Hello,

We are a growers' cooperative with glasshouses on two sites. Our pickers push and pull the harvest trolleys by hand, and we want to stop that. Please design a stand-on electric tow tractor for the concrete paths. We would take 50 a year for our members.

It has to pull a train of 3,000 kg on level concrete at 5 km/h or more, and cover 8 km a day with a full train on one overnight charge. Our chargers are 24 V. The first trolley has a drawbar eye up to 40 mm thick, centred 210 mm above the floor, for a 20 mm pin.

Space is tight. The tractor must pass 750 mm gaps and turn round by itself on a 3 m path. The goods lift takes 1,600 mm of length, hitch included, and 750 kg.

Drivers weigh 50 to 100 kg and get on and off all morning, so the step should be no higher than 150 mm. Steering must stay light, even at a standstill. If the driver steps off, the tractor must brake by itself and stay put. People will hang on it: allow for 400 N pulling back on the handlebar and 1,000 N against the backrest. We fit our usual amber beacon, made for a 20 mm pole. It must survive a 200 N knock.

The air is damp, pipes drip, and there is fertiliser on the floor. Batteries are charged indoors. Please work to EN 1175 for the electrics and EN 62485-3 for the battery.

A frame and sheet-metal shop will build it. For fifty a year it will not have hard moulds or foundry patterns made.

Kind regards,
The cooperative's technical buyer

The designer's answer:

## What the train asks for

Tractor and driver come to about 775 kg, so 3,775 kg roll. At an estimated 2.5% rolling resistance that takes 3,775 × 9.81 × 0.025 = 926 N, or 106 N m at a 230 mm drive wheel. Eight kilometres at 926 N are 2.06 kWh at the tyre. With 70% assumed from battery to tyre, the battery gives 2.9 kWh.

Other cases are 1,000 N of driver on the floor, a 3,000 N stamp on it, and the buyer's pulls on handlebar, backrest and beacon.

## Turning on a 3 m path

| Layout, wheelbase 1,005 mm | Result |
|---|---|
| One steered drive wheel in the nose, two free rear wheels | At 90° it turns about the middle of the rear axle. The nose corner sweeps √(200² + 1,070²) + 131 = 1,220 mm, so 2.44 m across |
| Four wheels, front pair steered to 40° | The outer wheel alone runs at 1,005 / sin 40° = 1,563 mm, so 3.1 m: too wide |
| Free nose wheel, two driven rear wheels | Turns as tightly, but an 82 mm gearbox on each side takes the 650 mm body to 814 mm |

The first wins. The battery stands across the middle and the driver behind it, just ahead of the rear axle.

## The drive in the nose

The tyre sits on the steering axis, so its pull doesn't steer. The motor stands upright above it and turns with it. A spur pair (17:59) carries the power 76 mm sideways, past the tyre, and a spiral bevel pair (10:51) turns it onto the wheel shaft. The ratio is 17.7.

| Axis | Needed | Available |
|---|---|---|
| Traction | 106 N m | 8 N m × 17.7 × 0.93 = 131 N m rated, 345 peak |
| Steering at a standstill | 2,400 N grip × 75 mm / 4 = 45 N m | 34 N m × 5.2 × 0.95 = 168 N m rated |
| Holding brake | tyre slip, 2,400 N × 0.115 m = 276 N m | 16 N m × 17.7 = 283 N m |

The 2,400 N of grip is an estimate; should the tyre grip better, the brake slips first, at 283 / 0.115 = 2,460 N. At the motor's rated 2,400 rpm the tractor would run 5.9 km/h, and flat out 7.1 km/h; the traction controller holds it to 5.5 km/h, at about 2,250 rpm.

A crossed roller bearing, 295 mm outside and rated 173 kN static, carries the drive under a 20 mm plate. Taper roller bearings hold the wheel shaft and the bevel pinion, with shims for preload and tooth contact.

## Light steering

A direct handlebar loses. With ±60° of handlebar for ±90° of wheel, 45 N m becomes 68 N m, or about 270 N at each hand on grips 250 mm apart. So the handlebar only turns a sensor, against a sprung acetal disc for feel, and a geared motor turns the drive at 69°/s. Steel stops stand about 3° beyond each end.

A narrow three-wheeler can tip in a swerve. Beyond 25° of steering the speed is held to 5 km/h, which limits sideways acceleration to v² / 2L = 1.39² / 2.01 = 0.96 m/s² there. Just below 25°, at 7.1 km/h, it would still reach 1.97² × sin 50° / 2.01 = 1.5 m/s², which is one reason for the limit of 5.5 km/h.

## Battery as ballast

Twelve 240 Ah lead cells hold 24 V × 240 Ah × 0.8 = 4.6 kWh of usable energy. With their tray they weigh about 210 kg. Lithium would save some 150 kg, but much of that weight presses on the drive wheel, which does all the pulling and braking. The battery rolls in from the side. A hatch in the driver's well folds down for charging and watering. A sloping roof over the cells leads gas to slots at its highest point and keeps it from the switches.

## A floor that knows the driver

The aluminium floor rests on four rubber mounts of 100 N/mm. A 50 kg driver sinks it 490 / 400 = 1.2 mm. The switch closes at 1 mm and sits in the middle of the mounts, so where he stands hardly matters. After 5 mm the floor's ribs land on steel, which spares the switch's 10 mm travel.

## Handlebar, backrest and beacon

- **Handlebar:** 400 N at one horn's tip, about 150 mm from the hub, puts 60 N m into the 20 × 2 tube (464 mm³): 130 MPa. The column tilts in 5° steps, locked by toothed rings.
- **Backrest:** 1,000 N at its top edge, 276 mm above the wall, gives 129 MPa in the 200 × 8 bracket.
- **Beacon:** 200 N at the top of the lens gives 200 × 424 / 597 = 142 MPa at the foot of the 20 × 3 pole, and 200 × 245 / 229 = 214 MPa in the stem of the spigot that carries the beacon. S235 yields at 235 MPa, too thin a margin for a knock, so the spigot is turned from tempered 42CrMo4, which yields at 650 MPa or more.

## Pieces without hard moulds or patterns

| Family | Material | Process and what it asks |
|---|---|---|
| Frame, brackets, drive plate | S235, mostly 4 to 20 mm | Laser cut; tabs and slots locate the frame for welding; powder coated, small brackets zinc plated |
| Hood, deck | ABS | Vacuum formed over wooden tools; 1.2° draft, wall about 3.2 mm |
| Gearbox housings | Cast iron | Milled from continuous-cast bar, so blocky outlines |
| Spur gears, steering pinion | 16MnCr5 | Hobbed, case hardened, bores ground |
| Wheel shaft, ring gear, beacon spigot | 42CrMo4 | Turned from tempered stock; the ring's teeth are hobbed |
| Rear axles, handlebar shaft | C45 | Turned |
| Floor | Aluminium 5052 | Turret punched with raised studs, folded, welded to its ribs |
| Neck | Aluminium 6061 | Turned and milled |
| Handlebar shells | ASA | Printed, parting face down |

Bought are the motors, brake, bevel pair, bearings, wheels, cells, controllers, switches, backrest and beacon.

## Cables

Motor leads hang in a free loop over the steering axis, gripped at a fixed arm and at a post on the motor, so no twist reaches the terminals. The rear harness runs under the floor and up inside the hollow rear wall to the beacon. Controllers sit on an aluminium plate behind the hood, under a gutter that leads drips past them. The stop button cuts the supply of the contactor and brake coils directly, without software.

## Assembly and service

1. Weld and coat the frame.
2. Build the drive on the bench and lower it into the nose.
3. Fit the rear wheels, hitch, floor, backrest and beacon.
4. Mount the electrics, deck and column.
5. Roll in the battery, then close the hatch, side panels and hood.

Two eye bolts lift the drive out, or the nose for a wheel change. The wheel is held by five bolts.

## Check against the brief

One change below isn't in the model that follows yet: the lighter frame. It holds up the release.

- **3,000 kg at 5 km/h:** met by calculation, 5.5 km/h under the speed limit; rolling resistance to be tested.
- **8 km a charge:** 2.9 of 4.6 kWh by calculation; to be tested.
- **24 V charging:** voltage met, 12 cells of 2 V. A full charge overnight isn't shown: the buyer has to name the chargers' current, charging curve and plug, which must suit 240 Ah wet lead cells.
- **Drawbar:** met, 44 mm jaw at 210 mm with a 20 mm pin.
- **750 mm gaps:** met, 670 mm over the rear axle heads.
- **3 m path:** met, 2.44 m.
- **Lift:** length met, 1,416 mm with hitch. Mass met without the driver, about 675 kg; with 100 kg aboard, as when driving in, missed by about 25 kg. The frame must lose more than that, first in its 38 kg rear wall, whose hold on hitch and backrest has to be worked out again; weigh the first one.
- **Step:** met, 127 mm over the studs.
- **Drivers of 50 to 100 kg:** 50 kg clears the switching point by only 0.2 mm, so each switch is set by screw; to be tested.
- **Light steering:** met by calculation, 2 N m of drag or 2 / 0.25 = 8 N at each hand; feel to be tested.
- **Stops when left:** braking starts after half a second; to be tested.
- **400 N on the handlebar, 1,000 N on the backrest:** met by calculation, about 130 MPa in tube and bracket against 235. That holds for a single pull; fatigue at the tube's weld to the hub has to be worked out before release.
- **200 N knock on the beacon:** to be tested; by calculation 142 MPa against 235 in the pole, and 214 against 650 in the spigot's stem.
- **Beacon:** met, 20 mm seat.
- **Damp and fertiliser:** to be tested.
- **EN 1175 and EN 62485-3:** designed for; to be tested. The airflow through the battery bay and the charging room must first be calculated from the chargers' current.
- **50 a year, no hard moulds or patterns:** met; hood and deck need wooden forming tools. The frame shop has to order the machined, hobbed, formed and printed pieces outside.

Weak spots, still open:

- Only the drive wheel brakes. From 7.1 km/h a full train would need about 1.97² / (2 × 2,400 / 3,775) = 3 m, plus 1 m before braking starts. The traction controller therefore holds the top speed to 5.5 km/h, which cuts this to 1.8 m plus 0.8 m; wet concrete grips less and has to be tested.
- The tyre slips before the motor's peak, which caps the pull at about 2,400 N; tractor, driver and train together take 926 N.
- The rear wheels are unsprung; vibration on the standing floor has to be measured.
- The gearbox clears the floor by only 37 mm; we need the height of the worst sill on the buyer's routes.
- Tipping in fast turns needs its limit worked out from the centre of gravity with a driver aboard, then a track test, with hard braking in the turn. The same speed limit cuts the 1.5 m/s² to 1.53² × sin 50° / 2.01 = 0.9 m/s².

design.py (build123d, millimetres) builds the pieces and their assembly, and ends with product, the parts list, where each made piece names the folder of its shop programs. Its other words: bodies: what moves as one, the first standing still; joins: how the copies of a body hold; joints: a tree, each at 0 in the pose drawn; stops: copies that meet at the end of a range; couples: gears, screws, belts and cables; followers: pushed along until they touch; rolls: how it runs on the floor; springs: their two ends; cables: drawn only; order: each copy with the way it comes from, and how far; show: about six seconds of the product at work; along: threaded on before the wire is fixed; bends: pressed aside as the other moves; carries: the load of its use; yearly: how many are made in a year; spec: the ratings, loads, sizes and flows of such a product; drives: what moves each axis; tools: tool points with their payload. Part 1 of 6:

FILE: design.py
"""A three-wheeled stand-on tow tractor for greenhouse paths, 24 V, 3,000 kg in tow. The nose points to -y, +x is the driver's left."""

import math
from functools import cache
from itertools import accumulate, pairwise

from build123d import *


# ---- Frame: one weldment of laser-cut plate. x from the centreline, y from the nose, z from the floor
HALF, LENGTH, UNDERSIDE = 325, 1310, 60
PLATE, THIN, BASE_T, INNER_T = 8, 4, 10, 5
INSIDE, BASE_TOP, WALL_Y = HALF - PLATE, UNDERSIDE + BASE_T, LENGTH - PLATE
NOSE_R, SKIRT_TOP, STRIP_T, STRIP_TOP = 125, 345, 6, 122
HOOD_Y, BAY_FRONT, BAY_REAR, BAY_TOP = 370, 372, 731, 1009
BULKHEAD_T, BULKHEAD_TOP, BULKHEAD_R = 6, 1057, 56
BULKHEAD_Y, WELL_Y = BAY_FRONT - BULKHEAD_T, BAY_REAR + PLATE
STEER_Y, DRIVE_OPENING = 190, 330
TAB, TAB_PLAY, TAB_SHORT = 40, 0.2, 1  # tabs in slots locate the plates for welding
BULKHEAD_TABS, RAIL_TABS, INNER_WALL_TABS, GUSSET_TAB = ((-200, 200), (-80, 80)), (-160, 160), (-100, 100), 274
DRAINS, DRAIN_D = [(s * x, y) for s in (-1, 1) for x, y in ((160, 570), (80, 775), (250, 775), (250, 1025), (110, 1225))], 30  # under the battery and the standing floor
WALL_DRAIN, WALL_DRAIN_D = (0, 1284), 16  # in the hollow rear wall
GUTTER_Z, GUTTER, GUTTER_HALF = 1015, (25, 17, 2), 300  # width, height, thickness: it leads what drips through the seam of hood and deck past the electrics
HARNESS_HOLE, HARNESS_D = (0, 95), 26  # the rear harness runs along the base
LEDGE_X, LEDGE_W, LEDGE_Y, LEDGE_T = 260, 56, 130, 15
LEDGE_BOLTS = (155, 250, 335)
GUSSET_T, STOP_GAP, STOP_X = 10, 10, 160  # the gussets' noses are the steering stops
SIDE_RAIL_T, SIDE_RAIL_H = 10, 43
BEARER_X, BEARER_W, BEARER_T, BEARER_Y = 170, 40, 20, (BAY_REAR + TAB_SHORT, 1170)
BEARER_ROOM = 1.3  # more play over the bearers in the bulkhead's notches, since 20 mm plate is rolled up to 1.3 thicker
ARCH_Y, ARCH_R, ARCH_TOP, POST_Y, WALL_TOP = 1062, 100, 290, 1207, 1012
ARCH_LINE = [(ARCH_Y, 232, ARCH_R), (1180, 263, 6), (POST_Y, ARCH_TOP)]
POST_X, POST_FOOT_X, POST_KNEE = 250, 207, (520, 630)
WHEEL_BOX_X, CAP_Z = POST_FOOT_X + PLATE, WALL_TOP - INNER_T
POST_LINE = [(POST_FOOT_X, POST_KNEE[0], 6 + THIN), (POST_X, POST_KNEE[1], 6), (POST_X, CAP_Z)]
POST_SCREW = (255, 340)  # in the right post; the left one's hole vents the hollow
LINING_Y, LINING_T, LINING_GAP = 1262, 2, 4
TOP_LINING, TOP_LINING_SCREWS = (902, 1006), [(x, 922) for x in (-190, -120, 120, 190)]
LOW_LINING, LOW_LINING_SCREWS = (130, 526), [(s * x, z) for s in (-1, 1) for x, z in ((167, 480), (133, 406), (167, 160))]
HAND_SLOT, HAND_SLOT_Z = (360, 40), 707
WALL_WINDOWS = [(220, 260, 250), (360, 40, 965)]  # width, height, height of the middle
BRACKET_W, BRACKET_Z, BRACKET_BOLTS = 200, (890, 1262), [(x, z) for x in (-57, 57) for z in (915, 995)]
BACKREST_SCREWS = [(x, z) for x in (-70, 70) for z in (1080, 1220)]
BACKREST_BOLT = (0, 1150)
LUG_REACH, LUG_W, LUG_T, LUG_TAB = 112, 26, 10, 16

# ---- Covers
PANEL_T, PANEL_FLANGES, PANEL_R, PANEL_GAP = 2, (32, 24), 3, 2
PANEL_PEG_X, PANEL_SCREW_X, PANEL_HOLES_Z, PANEL_PLAY, PANEL_GROMMET = 304, 311, (193, 940), 1.5, 12  # hooked in by two pegs in front, swung shut and screwed from the driver's well
HATCH_HALF, HATCH_EDGES, HATCH_WINDOW, HATCH_Z = 260, (619, 952), (460, 310), 780  # folds down to charge and water the battery
HINGE, HINGE_BARREL, HINGE_X, HINGE_Z = (60, 7), (16, 8, 37), (-150, 150), 616  # side and thickness; diameter, pin and fixed length. Two hold 8 N m, and the hatch weighs 4.7
HINGE_SCREWS = [[(x + dx, HINGE_Z + dz) for x in HINGE_X for dx in (-18, 18)] for dz in (-18, 18)]  # in the bulkhead and in the hatch
LATCH_Z, LATCH_HOLE, LATCH_WING, LATCH_CAM = 910, 22.5, 18, (19, 40, 3)  # the open hatch rests on the wing; the cam's width, reach and thickness
HATCH_VENTS, HATCH_VENT = [(x, z) for x in (-175, -75, 75, 175) for z in (670, 915)], (90, 8)  # with the drains they air the cells
ABS_T = 3.2  # the wall after forming
DRAFT = 1.2  # on the upright sides of hood and deck
HOOD_PROUD, HOOD_GAP, HOOD_HOLE = 2, 1, 8
# the hood's centre line from the skirt to the deck: y, z, radius of the shoulders; the first and last rows are trimmed away
HOOD_ROWS = [(0, 280, 124), (0, 345, 124), (2, 420, 122), (14, 520, 113), (37, 670, 97), (64, 840, 86), (81, 905, 85), (128, 965, 81), (203, 1008, 74), (295, 1043, 66), (370, 1065, 62), (450, 1076, 60)]
CREASE, CREASE_LEAN, TUCK, TUCK_BLEND, WAIST = (330, 1010), 12, 0.3, 45, (380, 820)  # ahead of the crease the sides turn inward
SLOT_Y, SLOT_Z, SLOT_SIZE, SLOT_DEPTH, SLOT_LEAN, SLOT_SLOPE = 63.5, 836, (326, 58), 13, 9, 25
DIMPLE_Y, RIM_R = BULKHEAD_Y - LUG_REACH, 9
DIMPLES = [(834, 301, 50, 40), (441, 322.8, 50, 20)]  # height, half width over the floors, diameter of the floor, slope; the lower pair is shallow enough to spring off the tool
DECK_TOP, DECK_SLOPE, DECK_EDGE, DECK_REAR, DECK_R, DECK_REAR_R = 1066, 5, BAY_TOP + PANEL_GAP, 738, (62, 22), 13
DECK = Location((0, BAY_FRONT, DECK_TOP), (-DECK_SLOPE, 0, 0))  # the deck's top face, y to the rear
DECK_PLATE_T, DECK_PLATE_HALF, DECK_PLATE_FEET = 5, 262, (1015, 998)  # in front and behind
DECK_SCREWS = [(x, y) for x in (-160, 160) for y in (45, 315)]
DISCONNECT_AT, DISCONNECT_HOLE, DISCONNECT_SCREWS = (-230, 105), 52, [(0, -38), (0, 38)]
KEY_AT, KEY_HOLE = (-190, 265), 22.5
DISPLAY_AT, DISPLAY_HOLE = (185, 150), 52.5
COLUMN_HOLE_AT, COLUMN_HOLE = (0, 88), 32
DECK_OPENINGS = [(DISCONNECT_AT, DISCONNECT_HOLE), (KEY_AT, KEY_HOLE), (DISPLAY_AT, DISPLAY_HOLE)]

# ---- Standing floor, rear wheels, hitch, backrest, beacon
FLOOR_T, FLOOR_R, FLOOR_EDGE, FLOOR_GAP = 5, 7, 76, 4
TREAD, TREAD_PITCH, TREAD_ROWS = (8, 1.5), 45, (-4, 5)  # the top and height of the embossed studs against slipping; rows ahead of and behind the switch
FLOOR_NOTCH = (175, 20)  # over the axle nuts
MOUNT_D, MOUNT_H, MOUNT_Y, FLOOR_SINK = 30, 30, (800, 1150), 2.5  # the mounts give under a driver
FLOOR_TOP = BASE_TOP + BEARER_T + MOUNT_H + FLOOR_T
MOUNTS = [(x, y) for x in (-BEARER_X, BEARER_X) for y in MOUNT_Y]
MOUNT_STUD_ROOM = 10  # a hole in the base under each mount, whose stud may stand through its bearer
FLOOR_SWITCH_AT, FLOOR_SWITCH_SCREWS = (0, sum(MOUNT_Y) / 2), [(0, -28), (0, 28)]  # amid the mounts, where a driver of 50 kg presses it 1.3
# Two spars and three ribs are welded under the plate, between its studs. They land on the bearers and on four stops, so that 3,000 N use 5.5 of the plunger's 10
RIB_T, RIB_H, SPAR_X, SPAR_Y, RIB_HALF, RIB_Y = 6, 25, 68, (755, 1250), 200, (822, 1128, 1222)
FLOOR_STOP, FLOOR_STOPS = (30, 10), [(side * x, y) for x, y in ((SPAR_X, FLOOR_SWITCH_AT[1]), (160, RIB_Y[2])) for side in (1, -1)]  # width and thickness; beside the switch and under the heels
FLOOR_TRAVEL = MOUNT_H - RIB_H
STRIKER, PLUNGER_TRAVEL = 10, 10  # the striker is screwed down from above until it touches the plunger, and a quarter turn on
AXLE_Y, REAR_D, REAR_W, REAR_HUB, AXLE_D, AXLE_HEAD = 1195, 200, 80, 84, 25, (41, 36, 9)  # the head: over its corners, across its flats, height
AXLE_COLLAR, AXLE_PLAY, AXLE_FLOAT, REAR_X = 33, 0.1, 1, (WHEEL_BOX_X + INSIDE) / 2  # both cheeks are drilled in line after welding; the collar slides in the outer one
B6205, B6004 = (25, 52, 15, 33.6), (20, 42, 12, 27)  # bore, outside, width, over the inner ring
WHEEL_SPACER = (INSIDE - WHEEL_BOX_X - REAR_HUB) / 2
WHEEL_SLEEVE, HUB_SPACER = (33, AXLE_D + 0.2), REAR_HUB - 2 * B6205[2]  # outside and bore of both spacers
AXLE_GRIP = HALF - POST_FOOT_X
AXLE_WASHER = (32, 16.5, 6)  # outside, bore, thickness
AXLE = -AXLE_GRIP - AXLE_WASHER[2] - 22, [(16, -AXLE_GRIP - 2), (13.6, -AXLE_GRIP + 1), (AXLE_D - 0.04, -PLATE - WHEEL_SPACER), (AXLE_COLLAR - AXLE_PLAY, AXLE_FLOAT), (AXLE_HEAD[0], AXLE_FLOAT + AXLE_HEAD[2])]  # M16 x 1.5
HITCH_Z, HITCH_T, HITCH_PLATE, HITCH_BOLTS = 210, 12, (170, 130), [(x, z) for x in (-62, 62) for z in (-42, 42)]
JAW_GAP, JAW_W, JAW_REACH, PIN_D = 44, 70, 58, 20  # for a drawbar eye to 40 thick
PIN_GRIP = JAW_GAP + 2 * HITCH_T
PIN = -PIN_GRIP - 20, [(PIN_D, 0), (38, 6), (18, 30), (38, 42)]
PIN_CROSS, PIN_CROSS_D, PIN_EDGE = -PIN_GRIP - 7, 4.5, 2
BACKREST_Z, BACKREST_HALF, BACKREST_R, PAN_T, CUSHION_T = (1016, 1288), (205, 163), 36, 12, 46
BACKREST_RIBS, BACKREST_PANEL = (1016, 1058, 1102, 1156), 108
# a side bolster from the bottom up: z, middle x, half width, y of its front and of its back ahead of the pan
BOLSTER_ROWS = [(997, 170, 12, 84, 60), (1003, 168, 29, 102, 44), (1018, 165, 42, 114, 30), (1050, 161, 47, 118, 12), (1100, 155, 47, 110, 8), (1160, 148, 42, 96, 8), (1220, 149, 29, 76, 8), (1255, 149, 18, 62, 14), (1268, 148, 8, 48, 28)]
STALK_AT, STALK_D, STALK_TOP, STALK_FOOT, STALK_SCREWS = (230, 1284), 20, 1196, (78, 32, 5), [(28, 0), (50, 0)]
STALK_WALL, STALK_HOLE, STALK_GUIDE_Z, STALK_END = 3, STALK_D + 0.8, 900, 885  # the stalk runs on down the wall into a guide
SPIGOT, SPIGOT_BORE = (-30, [(STALK_D - 2 * STALK_WALL - 0.2, 0), (STALK_D, 94)]), 8  # a bright, turned seat for the beacon's socket; its stem is bonded into the stalk
SPIGOT_TOP = STALK_TOP + SPIGOT[1][-1][1]
BEACON_D, BEACON_Z = 128, (1244, 1316, 1352, 1441)  # socket, neck, lens, top

# ---- Battery bay
CELL, CELL_PITCH, TRAY, TRAY_ROOM, TRAY_FLOOR = (65, 198, 402), 66, (620, 285, 450), (596, 266), 6  # 3 PzS 240 cells, IEC 60254-2
TRAY_Y, ROLLER_D, ROLLER_Z, ROLLER_X, SPINDLE_D = 568.5, 40, 108, (-240, -80, 80, 240), 12
RAIL_T, RAIL_TOP, RAIL_HALF, RAIL_GAP = 12, 152, TRAY[0] / 2 + 1, TRAY[1] + 4
TRAY_Z, RAIL_PITCH, KEEPER_T, KEEPER_H, KEEPER_Z = ROLLER_Z + ROLLER_D / 2, RAIL_GAP + RAIL_T, 6, 24, 139
POST_PITCH, POST_TOP = 110, CELL[2] + 16
BRIDGE_X, BRIDGE_Z, BRIDGE_GAP, BRIDGE_ARCH = 270, (520, 690), 3, (12, 650)  # two bridges stand this close to the tray's sides and over its rim; the posts pass under their arch
PLUG_HALF, PLUG_AT, PLUG_SCREWS, PLUG_TONGUE = (70, 90, 33), (-150, 850), [(-25, 45), (25, 45)], 20  # just inside the hatch, on a tongue of the rear bulkhead
# A roof walls the disconnect, the key switch and the display off from the cells. It rises to slots at the bay's highest point, so that no pocket of gas is left (EN 1175, EN 62485-3)
ROOF_Z, ROOF_SLOPE, ROOF_HALF, ROOF_FLANGE, ROOF_SKIRT, ROOF_RELIEF = 895, 12, 291, 26, 20, 8
ROOF = Location((0, BAY_FRONT, ROOF_Z), (ROOF_SLOPE, 0, 0))  # its underside, y to the rear
ROOF_SCREWS = [(x, 880) for x in (-140, 0, 140)], [(x, 987) for x in (-240, 0, 240)]  # in the front bulkhead, reached through the hatch; through the rear one, from the driver's well
ROOF_VENTS, ROOF_VENT = [(x, 962) for x in range(-235, 236, 94)], (80, 10)
ROOF_ENTRIES = {"plus": (-242, 95), "minus": (-178, 95), "column": (0, 80), "switches": (192, 135)}
ROOF_SEAL, ROOF_SEAL_RISE = (45, 30), 7  # foam on each side panel, squeezed to 32 by the roof's skirt; its top stands so far over the roof's underside

# ---- Drive wheel and gearbox. Along the wheel shaft z runs from the tyre's middle to the driver's left
WHEEL_D, WHEEL_W, WHEEL_WEB, WHEEL_PILOT, WHEEL_PCD, WHEEL_BOLTS = 230, 75, 12, 45, 80, 5
WHEEL_Z = WHEEL_D / 2
SPUR_M, MOTOR_TEETH, SPUR_TEETH, BACKLASH = 2, 17, 59, 0.15
# A spiral bevel pair. With its load factors it bears 1,300 MPa at the brake's 283 N m and 1,430 at the motor's peak, where case-hardened 16MnCr5 endures 1,500
BEVEL_M, BEVEL_TEETH, CROWN_TEETH, BEVEL_FACE, BEVEL_SPIRAL, BEVEL_SHIFT, BEVEL_BACKLASH = 2.75, 10, 51, 23, 35, 0.42, 0.15
PINION_X = SPUR_M * (MOTOR_TEETH + SPUR_TEETH) / 2
# taper roller bearings: bore, outside, width, inner ring, outer ring, roller, rollers, raceway and roller angles, apex, apex to roller
B30207 = (35, 72, 18.25, 17, 15, 8.7, 17, 13.86, 11.93, -117.4, 129.4)
B30206 = (30, 62, 17.25, 16, 14, 7.5, 16, 13.86, 11.93, -100.1, 111.3)
B30204 = (20, 47, 15.25, 14, 12, 6.3, 14, 13.13, 11.05, -78, 87.5)
B30203 = (17, 40, 13.25, 12, 11, 5.4, 14, 13.13, 11.05, -66.1, 74.3)
SEAL, CUP_GRIP = (45, 62, 8), 0.03  # the taper bearings' outer rings are pressed into N7 bores; the far one slides in the cover
SHIM = 0.5  # chosen at assembly: beside the crown wheel for backlash, in the cover for preload, about the cartridge's collar for the pinion's height, on the pinion's spacer for preload, in the neck's fork
NEAR_BORE, FAR_BORE, HEAD_BORE, TAIL_BORE = B30207[1] - CUP_GRIP, B30206[1] + 0.03, B30204[1] - CUP_GRIP, B30203[1] - CUP_GRIP
KNOCK_OUTS, KNOCK_OUT_D = [(-29, 0), (29, 0)], 12  # a drift reaches the near outer ring through them
BOSS_X, BOSS_D, NEAR_SEAT, LEG_X, CAVITY_X, CAVITY_D, CROWN_END = 20, 90, 34, (42, 112), 56, 143, 109
LEG_HALF, LEG_R, LEG_TOP, SEAL_LIP_D = 78, 14, 240, 58
FAR_SEAT, FAR_FRONT = CROWN_END + B30206[2], CROWN_END + B30206[3]
WHEEL_SHAFT = -10, [(WHEEL_PILOT - 0.03, 0), (104, 14), (SEAL[0], NEAR_SEAT + B30207[2] - B30207[3]), (35.01, CROWN_END - 0.5), (30.01, FAR_FRONT - 0.5)]
CROWN_KEY, CROWN_KEY_Z = (10, 8, 45, 5), 82  # width, height, length, depth in the shaft; DIN 6885 A
COVER_T, COVER_SPIGOT, COVER_HUB, COVER_ROOM, COVER_RING = 12, 6, (84, 144), (54, 138), (145, 2.5)
COVER_GROOVE, COVER_SCREWS = (144.5, 151.5, 1.9), [(x, y) for x in (-64, 64) for y in (-64, 64)]
DRAIN_AT = (0, -59)
LEG_SCREWS = [(PINION_X + x, y) for x in (-20, 20) for y in (-46, 46)]
CARTRIDGE_D, CARTRIDGE_COLLAR, CARTRIDGE_BORE_Z, PINION_COLLAR = 58, (66, 10), 178, 188
LOW_SEAT, HIGH_SEAT = PINION_COLLAR + B30204[2], 238
CARTRIDGE_Z, CARTRIDGE_TOP = PINION_COLLAR + 2, LEG_TOP + CARTRIDGE_COLLAR[1] - SHIM
CARTRIDGE = 0, [(CARTRIDGE_D - 0.02, LEG_TOP + SHIM - CARTRIDGE_Z), (CARTRIDGE_COLLAR[0] - 0.02, CARTRIDGE_TOP - CARTRIDGE_Z)]
HEAD_SHOULDER, TAIL_SHOULDER = 40, (34, 8)  # the abutments of a 30204 and a 30203: diameter; diameter and length
CARTRIDGE_BORE = 0, [(HEAD_BORE, LOW_SEAT - CARTRIDGE_Z), (HEAD_SHOULDER, HIGH_SEAT - TAIL_SHOULDER[1] - CARTRIDGE_Z), (TAIL_SHOULDER[0], HIGH_SEAT - CARTRIDGE_Z), (TAIL_BORE, CARTRIDGE_TOP - CARTRIDGE_Z)]
# An O-ring on the cartridge's body and one on its collar keep the oil from the narrow place where leg and case meet beside the tyre
CARTRIDGE_RING, COLLAR_RING, RING_GROOVE, RING_LEAD_IN = (54, 2), (62, 2), (1.5, 2.65), (1.5, 30)  # bore and cord; the grooves' depth and width; length and angle at the mouths of both seats
CARTRIDGE_RING_Z, COLLAR_RING_Z = LEG_TOP - 7, LEG_TOP + CARTRIDGE_COLLAR[1] / 2
CARTRIDGE_GROOVES = [(d - 2 * RING_GROOVE[0], z - CARTRIDGE_Z - RING_GROOVE[1] / 2, z - CARTRIDGE_Z + RING_GROOVE[1] / 2) for d, z in ((CARTRIDGE_D, CARTRIDGE_RING_Z), (CARTRIDGE_COLLAR[0], COLLAR_RING_Z))]
HEAD_SEAT, PINION_SEAT = B30204[0] + 0.015, B30203[0] + 0.015  # for the bearing behind the pinion's head; for the tail bearing and the spur wheel, which is shrunk on
# The spacer is short on purpose. Bearings within their tolerances want 0.45 to 1.2 of shim on it, picked and lapped on the bench until the pinion turns
# with 0.3 to 0.6 N m under the nut's 60 N m: spacer and shim then carry the nut's 21 kN, and the rollers about 1
SPACER_Z, PINION_SHIM_Z = PINION_COLLAR + B30204[3], HIGH_SEAT + B30203[2] - B30203[3] - SHIM
PINION_SPACER = 26, 17.1, PINION_SHIM_Z - SPACER_Z
SPUR_Z, SPUR_W, SPUR_HUB_D, SPUR_HUB_Z, SPUR_KEY, SPUR_KEY_Z = 261, 20, 28, HIGH_SEAT + B30203[2], (5, 5, 25, 3), 266
PULLER_HOLES, PULLER_THREAD = [(0, -30), (0, 30)], 10  # a bridge puller draws the spur wheel off against the pinion's end, and lays the leg screws bare
MOTOR_PINION_W, MOTOR_SHAFT_D, MOTOR_KEY = 22, 16, (5, 5, 16, 3)
CASE_TOP, CASE_FLOOR, CASE_HALF, CASE_BACK, CASE_R = 292, 258, 74, -112, 14
CASE_POCKETS, CASE_THROAT, CASE_SUMP = [((PINION_X, 0), 128), ((-15, 0), 90)], 44, (26, 249)
LID_SCREWS = [(x, s * y) for x, y in ((124, 60), (20, 62), (-77, 45)) for s in (-1, 1)]
LID_DOWELS, LID_SCREW_SEAT = [(-40, 62), (134, -42)], 9
DOWEL_SLOT = 9, 8.04  # length and width. The first dowel locates the lid; the second only clocks it, in a slot that points at the first
# The oil is filled, dipped and vented through a tube beside the motor. It stands over a still well, which a drilling under the oil and a groove under the lid join to the gears' room
OIL_LEVEL, WELL_D, WELL_FLOOR, OIL_WAY, AIR_WAY = 267, 16, 250, (8, 262.5), (6, 3)  # diameter and height; width and depth
FILLER, FILLER_Z, FILLER_THREAD = (10, 2), (296, 402), 22  # diameter and wall; both ends M10 x 1
LID_D, LID_T, LID_STEP, MOTOR_SPIGOT = 300, 18, (146, 4), 70
LID = 0, [(LID_D, LID_T), (LID_STEP[0] - 0.12, LID_T + LID_STEP[1])]
STOP_LUG, STOP_LUG_SCREWS = (28, 103, 170, 12), (116, 138)  # width, inner and outer radius, thickness
CENTRE_CAM = (15, 100)  # the lid's rim is cut back so deep and so many degrees: the centre switch reads left or right everywhere, and changes at straight ahead

# ---- Steering
STEER_M, RING_TEETH, STEER_TEETH, RING_W, STEER_BACKLASH = 3, 104, 20, 24, 0.25
SLEW, SLEW_PITCH, SLEW_PCD, SLEW_HOLES, SLEW_SINK = (160, 295, 35), 227.5, (184, 270), 12, 10.8  # crossed roller ring, size 228
RING_Z = CASE_TOP + LID_T
SLEW_Z = RING_Z + RING_W + 2
SLEW_TOP = SLEW_Z + SLEW[2]
RING = 0, [(STEER_M * (RING_TEETH + 2), RING_W), (212, SLEW_Z - RING_Z), (SLEW[0] - 0.04, SLEW_Z - RING_Z + 6)]
SHELF_T, SHELF_RECESS, SHELF_SEAT, SHELF_BORE, SHELF_HALF, SHELF_Y, SHELF_CORNER = 20, 5, SLEW[1] + 0.2, 244, 282, (26, 360), (190, 120)
SHELF_Z = SLEW_TOP - SHELF_RECESS
SHELF_TOP = SHELF_Z + SHELF_T
STEER_REACH, STEER_ANGLE = STEER_M * (RING_TEETH + STEER_TEETH) / 2, 10 * 360 / RING_TEETH
STEER_MOTOR = Rot(0, 0, STEER_ANGLE) * Pos(STEER_REACH, 0, 0)
STEER_PILOT, STEER_FLANGE, STEER_SCREWS, STEER_SHAFT_D, STEER_KEY = 68, (84, 10), [(x, y) for x in (-33, 33) for y in (-33, 33)], 20, (6, 6, 20, 3.5)
STEER_PINION_W, STEER_PINION_Z = RING_W + 2, RING_Z - 1
SWITCH_X, SWITCH_Z, SWITCH_BRACKET, SWITCH_SPOTS = -180, CASE_TOP + LID_T / 2, (44, 3, 50), [(-218, -14), (-218, 14)]
EYE_BOLTS = [(195, -50), (-195, 50)]  # to hoist the drive out, or the nose for the wheel's bolts

# ---- Traction motor, brake and encoders
MOTOR_D, MOTOR_H, MOTOR_FLANGE, MOTOR_NOSE, MOTOR_GROOVE = 160, 190, (206, 12), 140, (66, -67, -63.6)
MOTOR_TOP = SLEW_TOP + MOTOR_H
MOTOR_STUDS, TERMINAL_BOARD = [(x, 98, MOTOR_H + 12) for x in (-22, 0, 22)], (74, (70, 114), 50)  # width, front and back, height
BRAKE_D, BRAKE_H, BRAKE_PCD, BRAKE_BORE, BRAKE_KEY = 128, 48.4, 112, 19, (6, 6, 14, 3.5)
BRAKE_FLANGE, BRAKE_LEAD = (60, 9), (-36, 60, 30)  # bore and thickness of the steel face that the disc rubs on
ENCODER_D, ENCODER_BORE, ENCODER_H, READER_SCREWS = 40.8, 15, 18, [(32, -13), (32, 13)]
ENCODER_GAP, ENCODER_FLAT, ENCODER_SET_Z, READER_H = 1, (7, 11), 14, 11  # a shoulder keeps the ring off the plate; the flat for its set screw, from the axis and from the shaft's end
ENCODER_PLATE, ENCODER_PLATE_SCREWS = (92, 36, 4), [(0, 36), (-36, 0), (0, -36)]

# ---- Electrics on the front bulkhead: x, z
MOUNTING_PLATE, MOUNTING_Z = (500, 350, 8), 825
MOUNTING_SCREWS = [(x, z) for x in (-236, 236) for z in (664, 825, 986)]
GROMMETS, GROMMET_D = [(-185, 962), (190, 700)], 40
TRACTION_AT, TRACTION_SCREWS = (-15, 912), [(x, z) for x in (-92, 92) for z in (-62, 62)]
TRACTION_STUDS = [(x, -50, 68) for x in (-68, -34, 0, 34, 68)]  # B+, B-, U, V, W
STEERER_AT, STEERER_SCREWS = (160, 920), [(x, z) for x in (-57, 57) for z in (-48, 48)]
STEERER_STUDS = [(x, 36, 56) for x in (-30, -6)]  # B+, B-
FUSES_AT, FUSES_SCREWS, FUSE_STUDS = (-175, 770), [(-45, 0), (45, 0)], [(-25, 0, 36), (25, 16, 36), (25, -16, 36)]  # in, 250 A, 30 A
CONTACTOR_AT, CONTACTOR_SCREWS, CONTACTOR_STUDS = (-180, 850), [(-37, 0), (37, 0)], [(-13, 0, 92), (13, 0, 92)]
CONTROL_FUSE_AT, CONTROL_FUSE_SCREWS, CONTROL_FUSE_STUDS = (-190, 908), [(-30, 0), (30, 0)], [(-12, 0, 30), (12, 0, 30)]
HORN_AT, HORN_SCREW = (-165, 690), (48, 0)
ARM_Z, ARM_W, ARM_T, ARM_FOOT, ARM_SCREWS = 790, 70, 3, 52, [(-20, 755), (20, 755)]
LOOP_Z, LOOP_R, LOOP_HALF, LOOP_END = 713, 42, 88, (0, 85)  # the motor's leads lie in one free turn, 600 long, between the arm and a post on the motor
CABLE_POST_W, CABLE_POST_Z, CABLE_POST_SCREWS = 60, (521, 660), [(-20, 540), (20, 540)]
BOARD_AT, BOARD, BOARD_STANDOFF = (160, 795), (120, 80, 1.6), 10
BOARD_HOLES = [(x, y) for x in (-55, 55) for y in (-35, 35)]
BOARD_PLUGS = {name: (x, y) for y, row in ((30, ("supply", "traction", "horn", "stop", "steering")), (-30, ("beacon", "floor", "key", "button"))) for name, x in zip(row, range(-40, 41, 20))}
COLUMN_SOCKET_Z, COLUMN_PLUG, COLUMN_SOCKET_SPOTS = 800, (22, 40, 20), [(-22, 780), (22, 780)]  # behind the bulkhead; diameter, length of each half, height of the axis

# ---- Cables: 35, 25 and 6 mm2 singles and two multi-cores, then each lead's place in the split grommets that grip it
POWER, PHASE, STEER_LEAD, SIGNAL, THIN_LEAD = 11, 9.5, 5.5, 5, 3
POWER_LEADS = [((-7, 0), POWER), ((7, 0), POWER)]
BAY_LEADS = {"stop": ((-5, 11), SIGNAL), "key": ((2, 12), SIGNAL), "display": ((9, 9), SIGNAL), "button": ((-12, 5), THIN_LEAD), "throttle": ((-14, -1), THIN_LEAD), "encoder": ((-11, -7), SIGNAL),
             "floor": ((-2, -11), SIGNAL), "beacon": ((6, -11), SIGNAL)}
DECK_LEADS = {"stop": ((-7, 0), SIGNAL), "key": ((0, 0), SIGNAL), "display": ((7, 0), SIGNAL)}
ARM_LEADS = [((-10, 1), PHASE), ((0, 10), PHASE), ((10, 1), PHASE), ((-5, -10), SIGNAL), ((5, -10), SIGNAL), ((0, -1), THIN_LEAD)]  # U, V, W, brake, encoder, thermistor
COLUMN_LEADS = [((-7, 0), SIGNAL), ((0, 0), THIN_LEAD), ((5, 0), THIN_LEAD)]  # encoder, throttle, horn button
REAR_LEADS = [((0, 4), SIGNAL), ((0, -4), SIGNAL)]  # floor switch, beacon

# ---- Steering column. On the deck, then along the neck: z toward the driver, y up
PIVOT, PEDESTAL_R, PEDESTAL_LEAN, CHEEK_T, PEDESTAL_HALF, PEDESTAL_FOOT = (120, 57), 44, 53, 6, 69.8, (50, 8)
PEDESTAL_SCREWS = [(x, y) for x in (-50, 50) for y in (68, 146)]
PEDESTAL_SPACER = 16, 9, ABS_T  # in the deck's holes, so that the screws clamp steel on steel
NECK_RISE, NECK_PIVOT, NECK_D, FORK_HALF, FLAT_LENGTH, COVER_CUT = 45, (-34, -58), 130, 62, 72, -12
NECK_FLAT = FORK_HALF - SHIM
# The knob draws a toothed ring on the pressure plate into one on the right neck cheek, which bears on the pedestal through a rubber washer; the left cheeks stay free.
# The teeth lock every 5 degrees; the 82 N m of a 400 N pull load them with 33 MPa. A turn and a third of the knob frees them
TILT_RANGE, TILT_STOP_R, PIVOT_D, PIVOT_WASHER, PIVOT_FLOAT = (-15, 0), 36, 10, (70, 2), 0.5
LOCK_RING, LOCK_TEETH, LOCK_LIFT, LOCK_TAB = (60, 44, 6), 72, 2, 24  # outside, bore, height to the middle of the teeth; the plate's tab stands in the pedestal's foot
LOCK_X = 2 * LOCK_RING[2] - FORK_HALF
WASHER_ROOM = PEDESTAL_HALF - FORK_HALF - CHEEK_T  # squeezed, with the knob tight
NECK_SCREWS, NECK_COVER_T, NECK_COVER_SCREWS = [(26, -2), (45, -2)], 3, [(-56, 0), (0, 56), (56, 0)]
# Two spring pins in each cheek take the 57 N m of a 400 N pull without play, at 1,300 N each and 17 MPa in the neck; the screws only hold the cheeks on
NECK_PINS, NECK_PIN = [(10, -10), (61, -2)], (8, 1.5, 16)  # diameter, wall, length; the holes go through, for a punch
NECK = 0, [(NECK_D, 138), (110, 148)]
NECK_FLOOR, NECK_SEAT, NECK_THROAT = 90, 138, 30.3
NECK_SLEEVE = B6004[1] - 0.2, 36, NECK_SEAT - NECK_FLOOR - 2 * B6004[2]  # outside, bore, length
NECK_BORE = 0, [(96, NECK_FLOOR), (B6004[1], NECK_SEAT), (36, NECK_SEAT + 1.5)]
BAR_Z, BAR_D, BAR_WALL, BAR_R, BAR_DROP, BAR_ARM, BAR_RISE, BAR_ELBOW, BAR_HORN = 178, 20, 2, 32, 98, 145, 13, 88, 116
HUB_T, HUB_SCREWS, HUB_PILOT, BAR_RANGE, BAR_STOP = 5, [(x, y) for x in (-14, 14) for y in (-14, 14)], 24, 60, (36, 12)
HUB_Z = BAR_Z - HUB_T / 2
ENCODER_SEAT, ENCODER_ACCESS_D = NECK_FLOOR - ENCODER_PLATE[2] - ENCODER_GAP, 8  # a key reaches the set screw from under the neck
# Three springs press an acetal disc with 340 N against the shaft's flange: 2 N m of drag
DRAG_DISC, DRAG_Z, DRAG_SPRING, DRAG_SEAT, DRAG_PCD = (80, 30.4, 5), 155, (10, 1.6, 15, 20), (10.5, 8), 52  # outside, wire, fitted and free length; the hole's diameter and depth
BAR_SHAFT = 66, [(ENCODER_BORE - 0.03, ENCODER_SEAT), (B6004[0] + 0.01, NECK_SEAT), (26, 140), (30, DRAG_Z + DRAG_DISC[2]), (54, HUB_Z), (HUB_PILOT - 0.2, HUB_Z + 4.5)]
HUB_THREAD = 9
BAR_SHAFT_BORE, CLIP_GROOVE, DRAG_GROOVE = 9, (19, NECK_FLOOR - 1.3, NECK_FLOOR), (25.3, 142, 146.15)
BAR_WIRE_HOLE = (8, 30)  # diameter, and distance from the middle along the right arm
HEAD_Z, HEAD_WALL, HEAD_EDGE, HEAD_OPENING = (150, 206), 4, 8, 92
HEAD_LINE = [(54, 68, 24), (62, -60, 60), (52, -116, 30)]  # half its outline: x, y, corner radius
HEAD_SCREWS = [(s * x, y) for s in (-1, 1) for x, y in ((34, 46), (38, -62))]
HEAD_PLATE, HEAD_PLATE_Y = (80, 36, 1), 4  # a bright plate on each side
ARM_HALF, ARM_DEPTH, ARM_EDGE, ARM_END = 18, 38, 12, 36
BAR_PLUG = BAR_D - 2 * BAR_WALL - 0.2  # cap and throttle are bonded into the tube
THROTTLE_SOCKET_AT = (20, -40)  # on the hub
GRIP_D, HORN_BUTTON_AT, HORN_BUTTON_HOLE = 33, (0, -58), 16.4

# ---- Metric fasteners
PITCH = {3: 0.5, 4: 0.7, 5: 0.8, 6: 1, 8: 1.25, 10: 1.5, 12: 1.75}
CLEAR = {3: 3.4, 4: 4.5, 5: 5.5, 6: 6.6, 8: 9, 10: 11, 12: 13.5}
CAP_HEAD = {3: (5.5, 2.5), 4: (7, 3), 5: (8.5, 4), 6: (10, 5), 8: (13, 6), 10: (16, 8), 12: (18, 10)}  # diameter, key
BUTTON_HEAD = {5: (9.5, 3), 6: (10.5, 4), 8: (14, 5)}
UP, DOWN = (Align.CENTER, Align.CENTER, Align.MIN), (Align.CENTER, Align.CENTER, Align.MAX)
LEAD_IN, CLINCH_HOLE = 0.5, 8.7
EDGE_BREAK = 0.4  # on the cut edges that a hand meets: chamfer-milled, dressed with the grinder or tumbled, and not drawn


# ======== Sketches and features that many pieces share


def sin(angle):
    return math.sin(math.radians(angle))


def cos(angle):
    return math.cos(math.radians(angle))


def tan(angle):
    return math.tan(math.radians(angle))


def round_about(diameter, count, start=0.0):
    return [(diameter / 2 * cos(start + 360 * k / count), diameter / 2 * sin(start + 360 * k / count)) for k in range(count)]


def shifted(spots, by):
    return [(x + by[0], y + by[1]) for x, y in spots]


def both_sides(half):
    """An outline from its right half."""
    return [*half, *((-x, *rest) for x, *rest in half[::-1] if x)]


def outline(corners):
    """A face through corners (x, y) or (x, y, radius)."""
    area = sum(a[0] * b[1] - b[0] * a[1] for a, b in pairwise([*corners, corners[0]]))
    with BuildSketch() as flat:
        Polygon(*[c[:2] for c in (corners if area > 0 else corners[::-1])], align=None)
        for x, y, *radius in corners:
            if radius and radius[0]:
                fillet(flat.vertices().sort_by_distance((x, y, 0))[0], radius[0])
    return flat.sketch


def beside(line, gap):
    """The line that runs gap to the left of a line of corners, with concentric radii."""
    ways = [(Vector(b[:2]) - Vector(a[:2])).normalized() for a, b in pairwise(line)]
    out = []
    for corner, before, after in zip(line, [ways[0], *ways], [*ways, ways[-1]]):
        mean = (before + after) / (1 + before.dot(after))
        out.append((corner[0] - gap * mean.Y, corner[1] + gap * mean.X, *(r - math.copysign(1, before.cross(after).Z) * gap for r in corner[2:])))
    return out


def folded(line, thickness):
    """The section of a bent sheet, whose metal lies to the left of the line."""
    return outline([*line, *beside(line, thickness)[::-1]])


def plate(corners, thickness, *holes, tabs=(), slots=()):
    """A flat cut piece; holes are (spots, diameter), tabs (x0, x1, y0, y1), and slots the tabs that go into them."""
    with BuildPart() as piece:
        with BuildSketch():
            add(outline(corners))
            for box in tabs:
                add(outline(oblong(*box)))
            for x0, x1, y0, y1 in slots:
                add(outline(oblong(x0 - TAB_PLAY, x1 + TAB_PLAY, y0 - TAB_PLAY, y1 + TAB_PLAY)), mode=Mode.SUBTRACT)
            for spots, diameter in holes:
                with Locations(*spots):
                    Circle(diameter / 2, mode=Mode.SUBTRACT)
        extrude(amount=thickness)
    return piece.part


def about(middle, width=TAB):
    return middle - width / 2, middle + width / 2


def oblong(x0, x1, y0, y1, radius=0):
    return [(x0, y0, radius), (x1, y0, radius), (x1, y1, radius), (x0, y1, radius)]


def contour(steps, inside=False, edge=LEAD_IN):
    """Points (radius, z) along turned steps (start, [(diameter, end), ...]), each outer corner chamfered."""
    z, rows = steps
    way, points = 1 if inside else -1, []
    for k, (d, end) in enumerate(rows):
        rises = [way * (rows[n][0] - d) / 2 if 0 <= n < len(rows) else 2 * edge for n in (k - 1, k + 1)]
        first, last = (min(edge, rise / 2) if rise > 0 else 0 for rise in rises)
        points += [(d / 2 + way * first, z), (d / 2, z + first)] if first else [(d / 2, z)]
        points += [(d / 2, end - last), (d / 2 + way * last, end)] if last else [(d / 2, end)]
        z = end
    return points


def turned(steps, bore=0, edge=LEAD_IN):
    """The half section of a turned piece; bore is a diameter or steps."""
    start, end = steps[0], steps[1][-1][1]
    inner = contour(bore if isinstance(bore, tuple) else (start, [(bore, end)]), True, edge) if bore else [(0, start), (0, end)]
    return Plane.XZ * outline([*contour(steps, edge=edge), *inner[::-1]])


def groove(diameter, z0, z1):
    return Plane.XZ * outline(oblong(diameter / 2, diameter / 2 + 6, z0, z1))


def tapped(size, depth):
    """A blind tapped hole from z = 0 down: the thread, and its core three pitches further."""
    with BuildPart() as hole:
        Cylinder(size / 2, depth, align=DOWN)
        Cylinder(round(size - PITCH[size] + 0.01, 1) / 2, depth + 3 * PITCH[size], align=DOWN)
    return hole.part


def seat(diameter, depth, lead_in=(LEAD_IN, 45)):
    """A flat-bottomed bore from z = 0 down, with its lead-in (length, angle to the axis)."""
    length, angle = lead_in
    with BuildPart() as bore:
        revolve(Plane.XZ * outline([(0, 0), (0, -depth), (diameter / 2, -depth), (diameter / 2, -length), (diameter / 2 + length * tan(angle), 0)]), Axis.Z)
    return bore.part


def key_seat(key, shaft_d, z):
    """The pocket for a parallel key, on the +x side of a shaft."""
    width, height, length, depth = key
    with BuildPart() as pocket:
        with BuildSketch(Plane((shaft_d / 2 - depth, 0, z), x_dir=(0, 0, 1), z_dir=(1, 0, 0))):
            SlotOverall(length, width)
        extrude(amount=height)
    return pocket.part


def keyway_reach(key, bore):
    return bore / 2 + key[1] - key[3] + 0.3


def keyway(key, bore):
    return outline(oblong(0, keyway_reach(key, bore), -key[0] / 2, key[0] / 2))


def flank(module, teeth, backlash, shift=0.0, helix=0, count=6):
    """One involute flank, at 20 degrees square to the tooth: (radius, angle from the tooth's middle) from root to tip."""
    pitch, normal = module * teeth / 2, module * cos(helix)
    base, root, tip = pitch / math.hypot(1, tan(20) / cos(helix)), pitch + normal * (shift - 1.25), pitch + normal * (shift + 1)
    roll = lambda r: math.sqrt((r / base) ** 2 - 1) - math.acos(base / r)
    half = (module * (math.pi / 2 + 2 * shift * tan(20)) - backlash) / (2 * pitch) + roll(pitch)
    start = max(base, root)
    points = [(r, half - roll(r)) for r in (start + (tip - start) * (k / (count - 1)) ** 1.5 for k in range(count))]
    return [(root, half)] * (root < base) + points, root < base


def gear(module, teeth, backlash):
    """The outline of a spur gear, with a tooth on +x."""
    side, undercut = flank(module, teeth, backlash)
    at = lambda r, angle: Vector(r * math.cos(angle), r * math.sin(angle))
    edges, step = [], 2 * math.pi / teeth
    for middle in (k * step for k in range(teeth)):
        up, down = ([at(r, middle + way * angle) for r, angle in side] for way in (-1, 1))
        edges += [Edge.make_line(*up[:2])] * undercut + [Edge.make_spline(up[undercut:]), Edge.make_three_point_arc(up[-1], at(side[-1][0], middle), down[-1]), Edge.make_spline(down[undercut:][::-1])]
        edges += [Edge.make_line(*down[1::-1])] * undercut + [Edge.make_three_point_arc(down[0], at(side[0][0], middle + step / 2), at(side[0][0], middle + step - side[0][1]))]
    return Face(Wire(edges))


BEVEL_REACH = BEVEL_M * math.hypot(BEVEL_TEETH, CROWN_TEETH) / 2
BEVEL_TOE = 1 - BEVEL_FACE / BEVEL_REACH


def bevel_point(teeth, mate, height, scale, across=0.0):
    """A point of a bevel gear whose apex is the origin: height over the pitch cone at the heel, drawn toward the apex by scale."""
    cone = math.atan2(teeth, mate)
    return Vector(BEVEL_REACH * math.sin(cone) + height * math.cos(cone), across, BEVEL_REACH * math.cos(cone) - height * math.sin(cone)) * scale


def bevel_tooth(teeth, mate, shift, hand, count=7):
    """One tooth of the bought bevel pair: the involute of its back cone, wound along a spiral from heel to toe."""
    virtual = teeth * math.hypot(teeth, mate) / mate
    side, undercut = flank(BEVEL_M, virtual, BEVEL_BACKLASH / 2, shift, BEVEL_SPIRAL)
    side = [(r * math.cos(a) - BEVEL_M * virtual / 2, r * math.sin(a)) for r, a in side]
    sections = []
    for scale in (BEVEL_TOE ** (k / (count - 1)) for k in range(count)):
        twist = hand * math.degrees(tan(BEVEL_SPIRAL) * math.log(scale) * math.hypot(teeth, mate) / teeth)
        up, down = ([bevel_point(teeth, mate, h, scale, way * t).rotate(Axis.Z, twist) for h, t in [(side[0][0] - 0.8, side[0][1]), *side[undercut:]]] for way in (1, -1))
        sections.append(Wire([Edge.make_line(*up[:2]), Edge.make_spline(up[1:]), Edge.make_line(up[-1], down[-1]), Edge.make_spline(down[:0:-1]), Edge.make_line(*down[1::-1]), Edge.make_line(down[0], up[0])]))
    return Solid.make_loft(sections)


def bevel_root(teeth, mate, shift):
    """Toe and heel of the root cone, as (radius, z)."""
    return [(p.X, p.Z) for p in (bevel_point(teeth, mate, BEVEL_M * cos(BEVEL_SPIRAL) * (shift - 1.2), scale) for scale in (BEVEL_TOE - 0.01, 1.01))]


def flat(z, x=0, y=0):
    return Location((x, y, z))


def across(y, x=0, z=0):
    """Upright across the vehicle: the piece's y is up, its thickness runs toward the nose."""
    return Plane((x, y, z), x_dir=(1, 0, 0), z_dir=(0, -1, 0)).location


def along(x, y=0, z=0):
    """Upright along the vehicle: the piece's x runs to the rear, its y is up, its thickness runs to the left."""
    return Plane((x, y, z), x_dir=(0, 1, 0), z_dir=(1, 0, 0)).location


def outward(side, x, y=0, z=0):
    """A place on the left or right of the centreline whose z points outward."""
    return Plane((side * x, y, z), x_dir=(0, side, 0), z_dir=(side, 0, 0)).location


FLIP = Rot(180, 0, 0)


def spread(piece, place, spots, z=0, turn=Location()):
    """Copies of a piece at spots (x, y) of a place."""
    return [place * Pos(x, y, z) * turn * piece for x, y in spots]


# ======== Frame


def nose_line(inset, rear):
    return [(inset - HALF, rear), (inset - HALF, inset, NOSE_R - inset), (HALF - inset, inset, NOSE_R - inset), (HALF - inset, rear)]


def nose_band(inset, thickness, rear, height):
    """A strip round the nose, its outer face inset from the body's."""
    with BuildPart() as band:
        extrude(folded(nose_line(inset, rear), thickness), height)
    return band.part


SIDES = (1, -1)  # left, right
GUSSET_Y, RAIL_Y = STEER_Y + STOP_LUG[0] / 2 + STOP_GAP, about(TRAY_Y, RAIL_PITCH)
BULKHEAD_TAB_Y, BRIDGE_TAB = BULKHEAD_Y + TAB_SHORT, about(sum(BRIDGE_Z) / 2)


def feet(places):
    """Tabs that stand in the base plate."""
    return [(*about(x), UNDERSIDE + TAB_SHORT, BASE_TOP) for x in places]


def make_base_plate():
    half = [(INSIDE, PLATE, NOSE_R - PLATE), (INSIDE, ARCH_Y + 28), (WHEEL_BOX_X, ARCH_Y + 28, 4), (WHEEL_BOX_X, WALL_Y)]
    rows = [((-GUSSET_TAB, GUSSET_TAB), (GUSSET_Y, GUSSET_Y + GUSSET_T)), (BULKHEAD_TABS[0], (BAY_FRONT - PLATE, BAY_FRONT)), *((RAIL_TABS, about(y, RAIL_T)) for y in RAIL_Y),
            (BULKHEAD_TABS[1], (BAY_REAR, WELL_Y)), (INNER_WALL_TABS, (LINING_Y, LINING_Y + PLATE))]  # no slot is narrower than 8: the two thin plates stand against one side
    slots = [(*about(x), *span) for places, span in rows for x in places] + [(*about(side * (POST_FOOT_X + PLATE / 2), PLATE), *about(AXLE_Y)) for side in SIDES]
    slots += [(*about(x, LUG_TAB), *about(y, FLOOR_STOP[1])) for x, y in FLOOR_STOPS]
    return plate(both_sides(half), BASE_T, ([(0, STEER_Y)], DRIVE_OPENING), (DRAINS, DRAIN_D), ([WALL_DRAIN], WALL_DRAIN_D), (MOUNTS, MOUNT_STUD_ROOM), (shifted(FLOOR_SWITCH_SCREWS, FLOOR_SWITCH_AT), 5), slots=slots)


def make_skirt():
    with BuildPart() as skirt:
        add(nose_band(0, PLATE, BAY_REAR, SKIRT_TOP - UNDERSIDE))
        with Locations((0, HOOD_Y, STRIP_TOP - UNDERSIDE)):  # behind the hood only a sill is left, under the side panels
            Box(2 * HALF, BAY_REAR, SKIRT_TOP, align=(Align.CENTER, Align.MIN, Align.MIN), mode=Mode.SUBTRACT)
    return skirt.part


def make_rub_strip():
    return nose_band(-STRIP_T, STRIP_T, BAY_REAR, STRIP_TOP - UNDERSIDE)


PANEL_PEGS, PANEL_SCREWS = ([(side * x, z) for side in SIDES for z in PANEL_HOLES_Z] for x in (PANEL_PEG_X, PANEL_SCREW_X))
LUGS = [(side * (floor - ABS_T - LUG_T / 2), z) for z, floor, *_ in DIMPLES for side in (-1, 1)]
SOCKET_SCREWS = [(PLUG_AT[0] - y, PLUG_AT[1] + x) for x, y in PLUG_SCREWS]


def make_front_bulkhead():
    slots = [(*about(x, LUG_T), *about(z, LUG_TAB)) for x, z in LUGS]
    slots += [slot for side in SIDES for slot in ((*about(side * LEDGE_X), SHELF_Z - LEDGE_T, SHELF_Z), (*about(side * BRIDGE_X, PLATE), *BRIDGE_TAB))]
    return plate(both_sides([(INSIDE, BASE_TOP), (INSIDE, BULKHEAD_TOP, BULKHEAD_R)]), BULKHEAD_T, (GROMMETS, GROMMET_D), (PANEL_PEGS, PANEL_GROMMET), (MOUNTING_SCREWS + COLUMN_SOCKET_SPOTS + ROOF_SCREWS[0], 6),
                 tabs=feet(BULKHEAD_TABS[0]), slots=slots)


def make_gutter():
    width, height, thickness = GUTTER
    with BuildPart() as gutter:
        extrude(Plane.YZ * folded([(0, 0), (-width, 0, thickness), (-width, height)], thickness), GUTTER_HALF, both=True)
    return gutter.part

def make_rear_bulkhead():
    half = [(INSIDE, BASE_TOP), (INSIDE, UNDERSIDE), (HALF + STRIP_T, UNDERSIDE), (HALF + STRIP_T, BAY_TOP, 4)]
    (left, right), (sill, lintel), (low, high) = about(0, HATCH_WINDOW[0]), about(HATCH_Z, HATCH_WINDOW[1]), about(PLUG_AT[1], PLUG_HALF[0] + 20)
    tip = PLUG_AT[0] - PLUG_TONGUE
    with BuildPart() as bulkhead:
        add(plate(both_sides(half), PLATE, ([HARNESS_HOLE], HARNESS_D), (PANEL_SCREWS + ROOF_SCREWS[1], CLEAR[6]), (HINGE_SCREWS[0] + SOCKET_SCREWS, 6),
                  tabs=feet(BULKHEAD_TABS[1]), slots=[(*about(side * BEARER_X, BEARER_W), BASE_TOP, BASE_TOP + BEARER_T + BEARER_ROOM) for side in SIDES]))
        extrude(outline([*oblong(left, right, sill, lintel, 20), (left, high, 10), (tip, high, 10), (tip, low, 10), (left, low, 10)]), PLATE, mode=Mode.SUBTRACT)
        with BuildSketch():
            with Locations(*ROOF_VENTS):
                SlotOverall(*ROOF_VENT)
        extrude(amount=PLATE, mode=Mode.SUBTRACT)
    return bulkhead.part


def roof_level(y):
    return ROOF_Z + (y - BAY_FRONT) * tan(ROOF_SLOPE)


def make_bay_roof():
    """Its flanges lie on the bulkheads, down in front and up behind; a skirt on each side leads the gas up the slope."""
    front, side, length = BAY_FRONT + PANEL_T, ROOF_HALF - PANEL_T, (BAY_REAR - BAY_FRONT) / cos(ROOF_SLOPE)
    slope = [(front, ROOF_Z - ROOF_FLANGE), (front, roof_level(front), PANEL_R), (BAY_REAR, roof_level(BAY_REAR), PANEL_R + PANEL_T), (BAY_REAR, roof_level(BAY_REAR) + ROOF_FLANGE)]
    skirts = [(-side, -ROOF_SKIRT), (-side, 0, PANEL_R), (side, 0, PANEL_R), (side, -ROOF_SKIRT)]
    with BuildPart() as roof:
        extrude(ROOF.inverse() * Plane.YZ.location * folded(slope, PANEL_T), side - PANEL_R - PANEL_T, both=True)
        extrude(Plane.XZ.offset(-length / 2) * folded(skirts, PANEL_T), length / 2 - ROOF_RELIEF, both=True)
        with Locations(*ROOF_ENTRIES.values()):
            Hole(HARNESS_D / 2, 2 * PANEL_T)
        for y, spots, diameter in zip((BAY_FRONT, BAY_REAR), ROOF_SCREWS, (CLEAR[6], CLINCH_HOLE)):
            with Locations(*[ROOF.inverse() * across(y, x, z) for x, z in spots]):
                Hole(diameter / 2, 2 * PANEL_T)
    return roof.part


def make_battery_hatch():
    with BuildPart() as hatch:
        add(plate(oblong(-HATCH_HALF, HATCH_HALF, *HATCH_EDGES, 15), PANEL_T, (HINGE_SCREWS[1], CLEAR[6]), ([(0, LATCH_Z)], LATCH_HOLE)))
        with BuildSketch():
            with Locations(*HATCH_VENTS):
                SlotOverall(*HATCH_VENT)
        extrude(amount=PANEL_T, mode=Mode.SUBTRACT)
    return hatch.part


LEAF_SCREWS = [(HINGE_SCREWS[0][0][1] - HINGE_Z, x - HINGE_X[0]) for x, _ in HINGE_SCREWS[0][:2]]


def make_hinge_packer():
    half = HINGE[0] / 2
    return plate(oblong(-half, -HINGE_BARREL[0] / 2, -half, half, 3), PANEL_T, (LEAF_SCREWS, CLEAR[6]))


def make_ledge():
    return plate(oblong(-LEDGE_W / 2, LEDGE_W / 2, LEDGE_Y, BULKHEAD_Y), LEDGE_T, ([(0, y) for y in LEDGE_BOLTS], 12), tabs=[(*about(0), BULKHEAD_Y, BAY_FRONT - TAB_SHORT)])


def make_gusset():
    inner, top = LEDGE_X - LEDGE_W / 2, SHELF_Z - LEDGE_T
    return plate([(inner, BASE_TOP), (INSIDE, BASE_TOP), (INSIDE, top), (inner, top), (inner, CASE_TOP + 14, 10), (STOP_X, CASE_TOP, 2), (STOP_X, CASE_TOP - 24, 2), (inner, 200, 20)], GUSSET_T,
                 tabs=feet([GUSSET_TAB]))


def make_hood_lug():
    return plate([(-LUG_W / 2, -LUG_W / 2, 10), (LUG_REACH, -LUG_W / 2), (LUG_REACH, LUG_W / 2), (-LUG_W / 2, LUG_W / 2, 10)], LUG_T, ([(0, 0)], 6),
                 tabs=[(LUG_REACH, LUG_REACH + BULKHEAD_T - TAB_SHORT, *about(0, LUG_TAB))])


RAIL_ENDS, KEEPER_THREAD = [Plane((s * RAIL_HALF, KEEPER_Z, RAIL_T / 2), z_dir=(s, 0, 0)).location for s in (-1, 1)], 13


def make_battery_rail():
    with BuildPart() as rail:
        add(plate(oblong(-RAIL_HALF, RAIL_HALF, BASE_TOP, RAIL_TOP), RAIL_T, ([HARNESS_HOLE], HARNESS_D), tabs=feet(RAIL_TABS)))
        with BuildSketch():
            with Locations(*[(x, RAIL_TOP + 0.2) for x in ROLLER_X]):  # the rollers drop in
                SlotCenterToCenter(2 * (RAIL_TOP - ROLLER_Z), SPINDLE_D + 0.4, rotation=90)
        extrude(amount=RAIL_T, mode=Mode.SUBTRACT)
        with Locations(*RAIL_ENDS):
            add(tapped(6, KEEPER_THREAD), mode=Mode.SUBTRACT)
    return rail.part


def make_battery_keeper():
    half = RAIL_PITCH / 2
    return plate(oblong(-half - 8, half + 8, -KEEPER_H / 2, KEEPER_H / 2, 4), KEEPER_T, ([(-half, 0), (half, 0)], CLEAR[6]))


def make_battery_bridge():
    (low, high), (lap, arch), rim = BRIDGE_Z, BRIDGE_ARCH, TRAY_Z + TRAY[2] + BRIDGE_GAP
    front, rear = about(TRAY_Y, TRAY[1] + 2 * BRIDGE_GAP)
    inside = [(front, low), (front, rim), (front + lap, rim), (front + lap, arch, 15), (rear - lap, arch, 15), (rear - lap, rim), (rear, rim), (rear, low)]
    return plate([(BAY_FRONT, low), *inside, (BAY_REAR, low), (BAY_REAR, high), (BAY_FRONT, high)], PLATE, tabs=[(BULKHEAD_TAB_Y, BAY_FRONT, *BRIDGE_TAB)])


def make_deck_plate():
    top = lambda y: DECK_TOP - ABS_T / cos(DECK_SLOPE) - (y - BAY_FRONT) * tan(DECK_SLOPE)
    radius = 2.2 * DECK_PLATE_T
    line = [(BAY_REAR, DECK_PLATE_FEET[1]), (BAY_REAR, top(BAY_REAR), radius), (BAY_FRONT, top(BAY_FRONT), radius), (BAY_FRONT, DECK_PLATE_FEET[0])]
    with BuildPart() as deck:
        extrude(DECK.inverse() * Plane.YZ.location * folded(line, DECK_PLATE_T), DECK_PLATE_HALF, both=True)
        for spots, diameter in [*(([at], d) for at, d in DECK_OPENINGS), ([COLUMN_HOLE_AT], HARNESS_D), (PEDESTAL_SCREWS, CLEAR[8]), (DECK_SCREWS + shifted(DISCONNECT_SCREWS, DISCONNECT_AT), 5)]:
            with Locations(*spots):
                Hole(diameter / 2, 10)
    return deck.part


def make_side_rail():
    return plate(oblong(WELL_Y, ARCH_Y, 0, SIDE_RAIL_H), SIDE_RAIL_T)


def make_floor_bearer():
    return plate(oblong(-BEARER_W / 2, BEARER_W / 2, *BEARER_Y), BEARER_T, ([(0, y) for y in MOUNT_Y], 8))


def make_floor_stop():
    width, thickness = FLOOR_STOP
    return plate(oblong(*about(0, width), BASE_TOP, BASE_TOP + BEARER_T), thickness, tabs=[(*about(0, LUG_TAB), UNDERSIDE + TAB_SHORT, BASE_TOP)])


def make_outer_cheek():
    corners = [(ARCH_Y, UNDERSIDE, 15), *ARCH_LINE, (POST_Y, WALL_TOP), (LENGTH, WALL_TOP), (LENGTH, UNDERSIDE, 20)]
    return plate(corners, PLATE, ([(AXLE_Y, REAR_D / 2)], AXLE_COLLAR))


def make_inner_cheek():
    return plate([(ARCH_Y, BASE_TOP), *ARCH_LINE, (WALL_Y, ARCH_TOP), (WALL_Y, BASE_TOP)], PLATE, ([(AXLE_Y, REAR_D / 2)], AXLE_D), tabs=feet([AXLE_Y]))


def make_wheel_arch():
    with BuildPart() as arch:
        extrude(folded([(ARCH_Y, BASE_TOP), *ARCH_LINE][::-1], THIN), INSIDE - WHEEL_BOX_X)
    return arch.part


def make_post_front():
    return plate([(POST_FOOT_X, ARCH_TOP), *POST_LINE, (INSIDE, CAP_Z), (INSIDE, ARCH_TOP)], THIN, ([POST_SCREW], 5))


def make_post_side():
    with BuildPart() as side:
        extrude(folded([(POST_FOOT_X, ARCH_TOP), *POST_LINE][::-1], THIN), (WALL_Y - POST_Y - THIN) / 2, both=True)
    return side.part


def make_rear_wall():
    return plate(oblong(-INSIDE, INSIDE, UNDERSIDE, WALL_TOP), PLATE, (BRACKET_BOLTS, CLEAR[8]), (shifted(HITCH_BOLTS, (0, HITCH_Z)), CLEAR[12]))


def make_inner_wall():
    with BuildPart() as wall:
        add(plate(both_sides([(POST_FOOT_X, BASE_TOP), *POST_LINE]), INNER_T, ([HARNESS_HOLE], HARNESS_D), (TOP_LINING_SCREWS + LOW_LINING_SCREWS, 5), tabs=feet(INNER_WALL_TABS)))
        with BuildSketch():
            for width, height, z in [*WALL_WINDOWS, (*HAND_SLOT, HAND_SLOT_Z)]:
                with Locations((0, z)):
                    RectangleRounded(width, height, 14)
        extrude(amount=INNER_T, mode=Mode.SUBTRACT)
    return wall.part


def make_wall_cap():
    slot = BRACKET_W / 2 + 1
    half = [(POST_X, LINING_Y, 0), (POST_X, POST_Y), (INSIDE, POST_Y), (INSIDE, WALL_Y), (slot, WALL_Y), (slot, WALL_Y - PLATE - 1)]
    return plate(both_sides(half), INNER_T, ([STALK_AT], STALK_HOLE), (shifted(STALK_SCREWS, STALK_AT), 5))
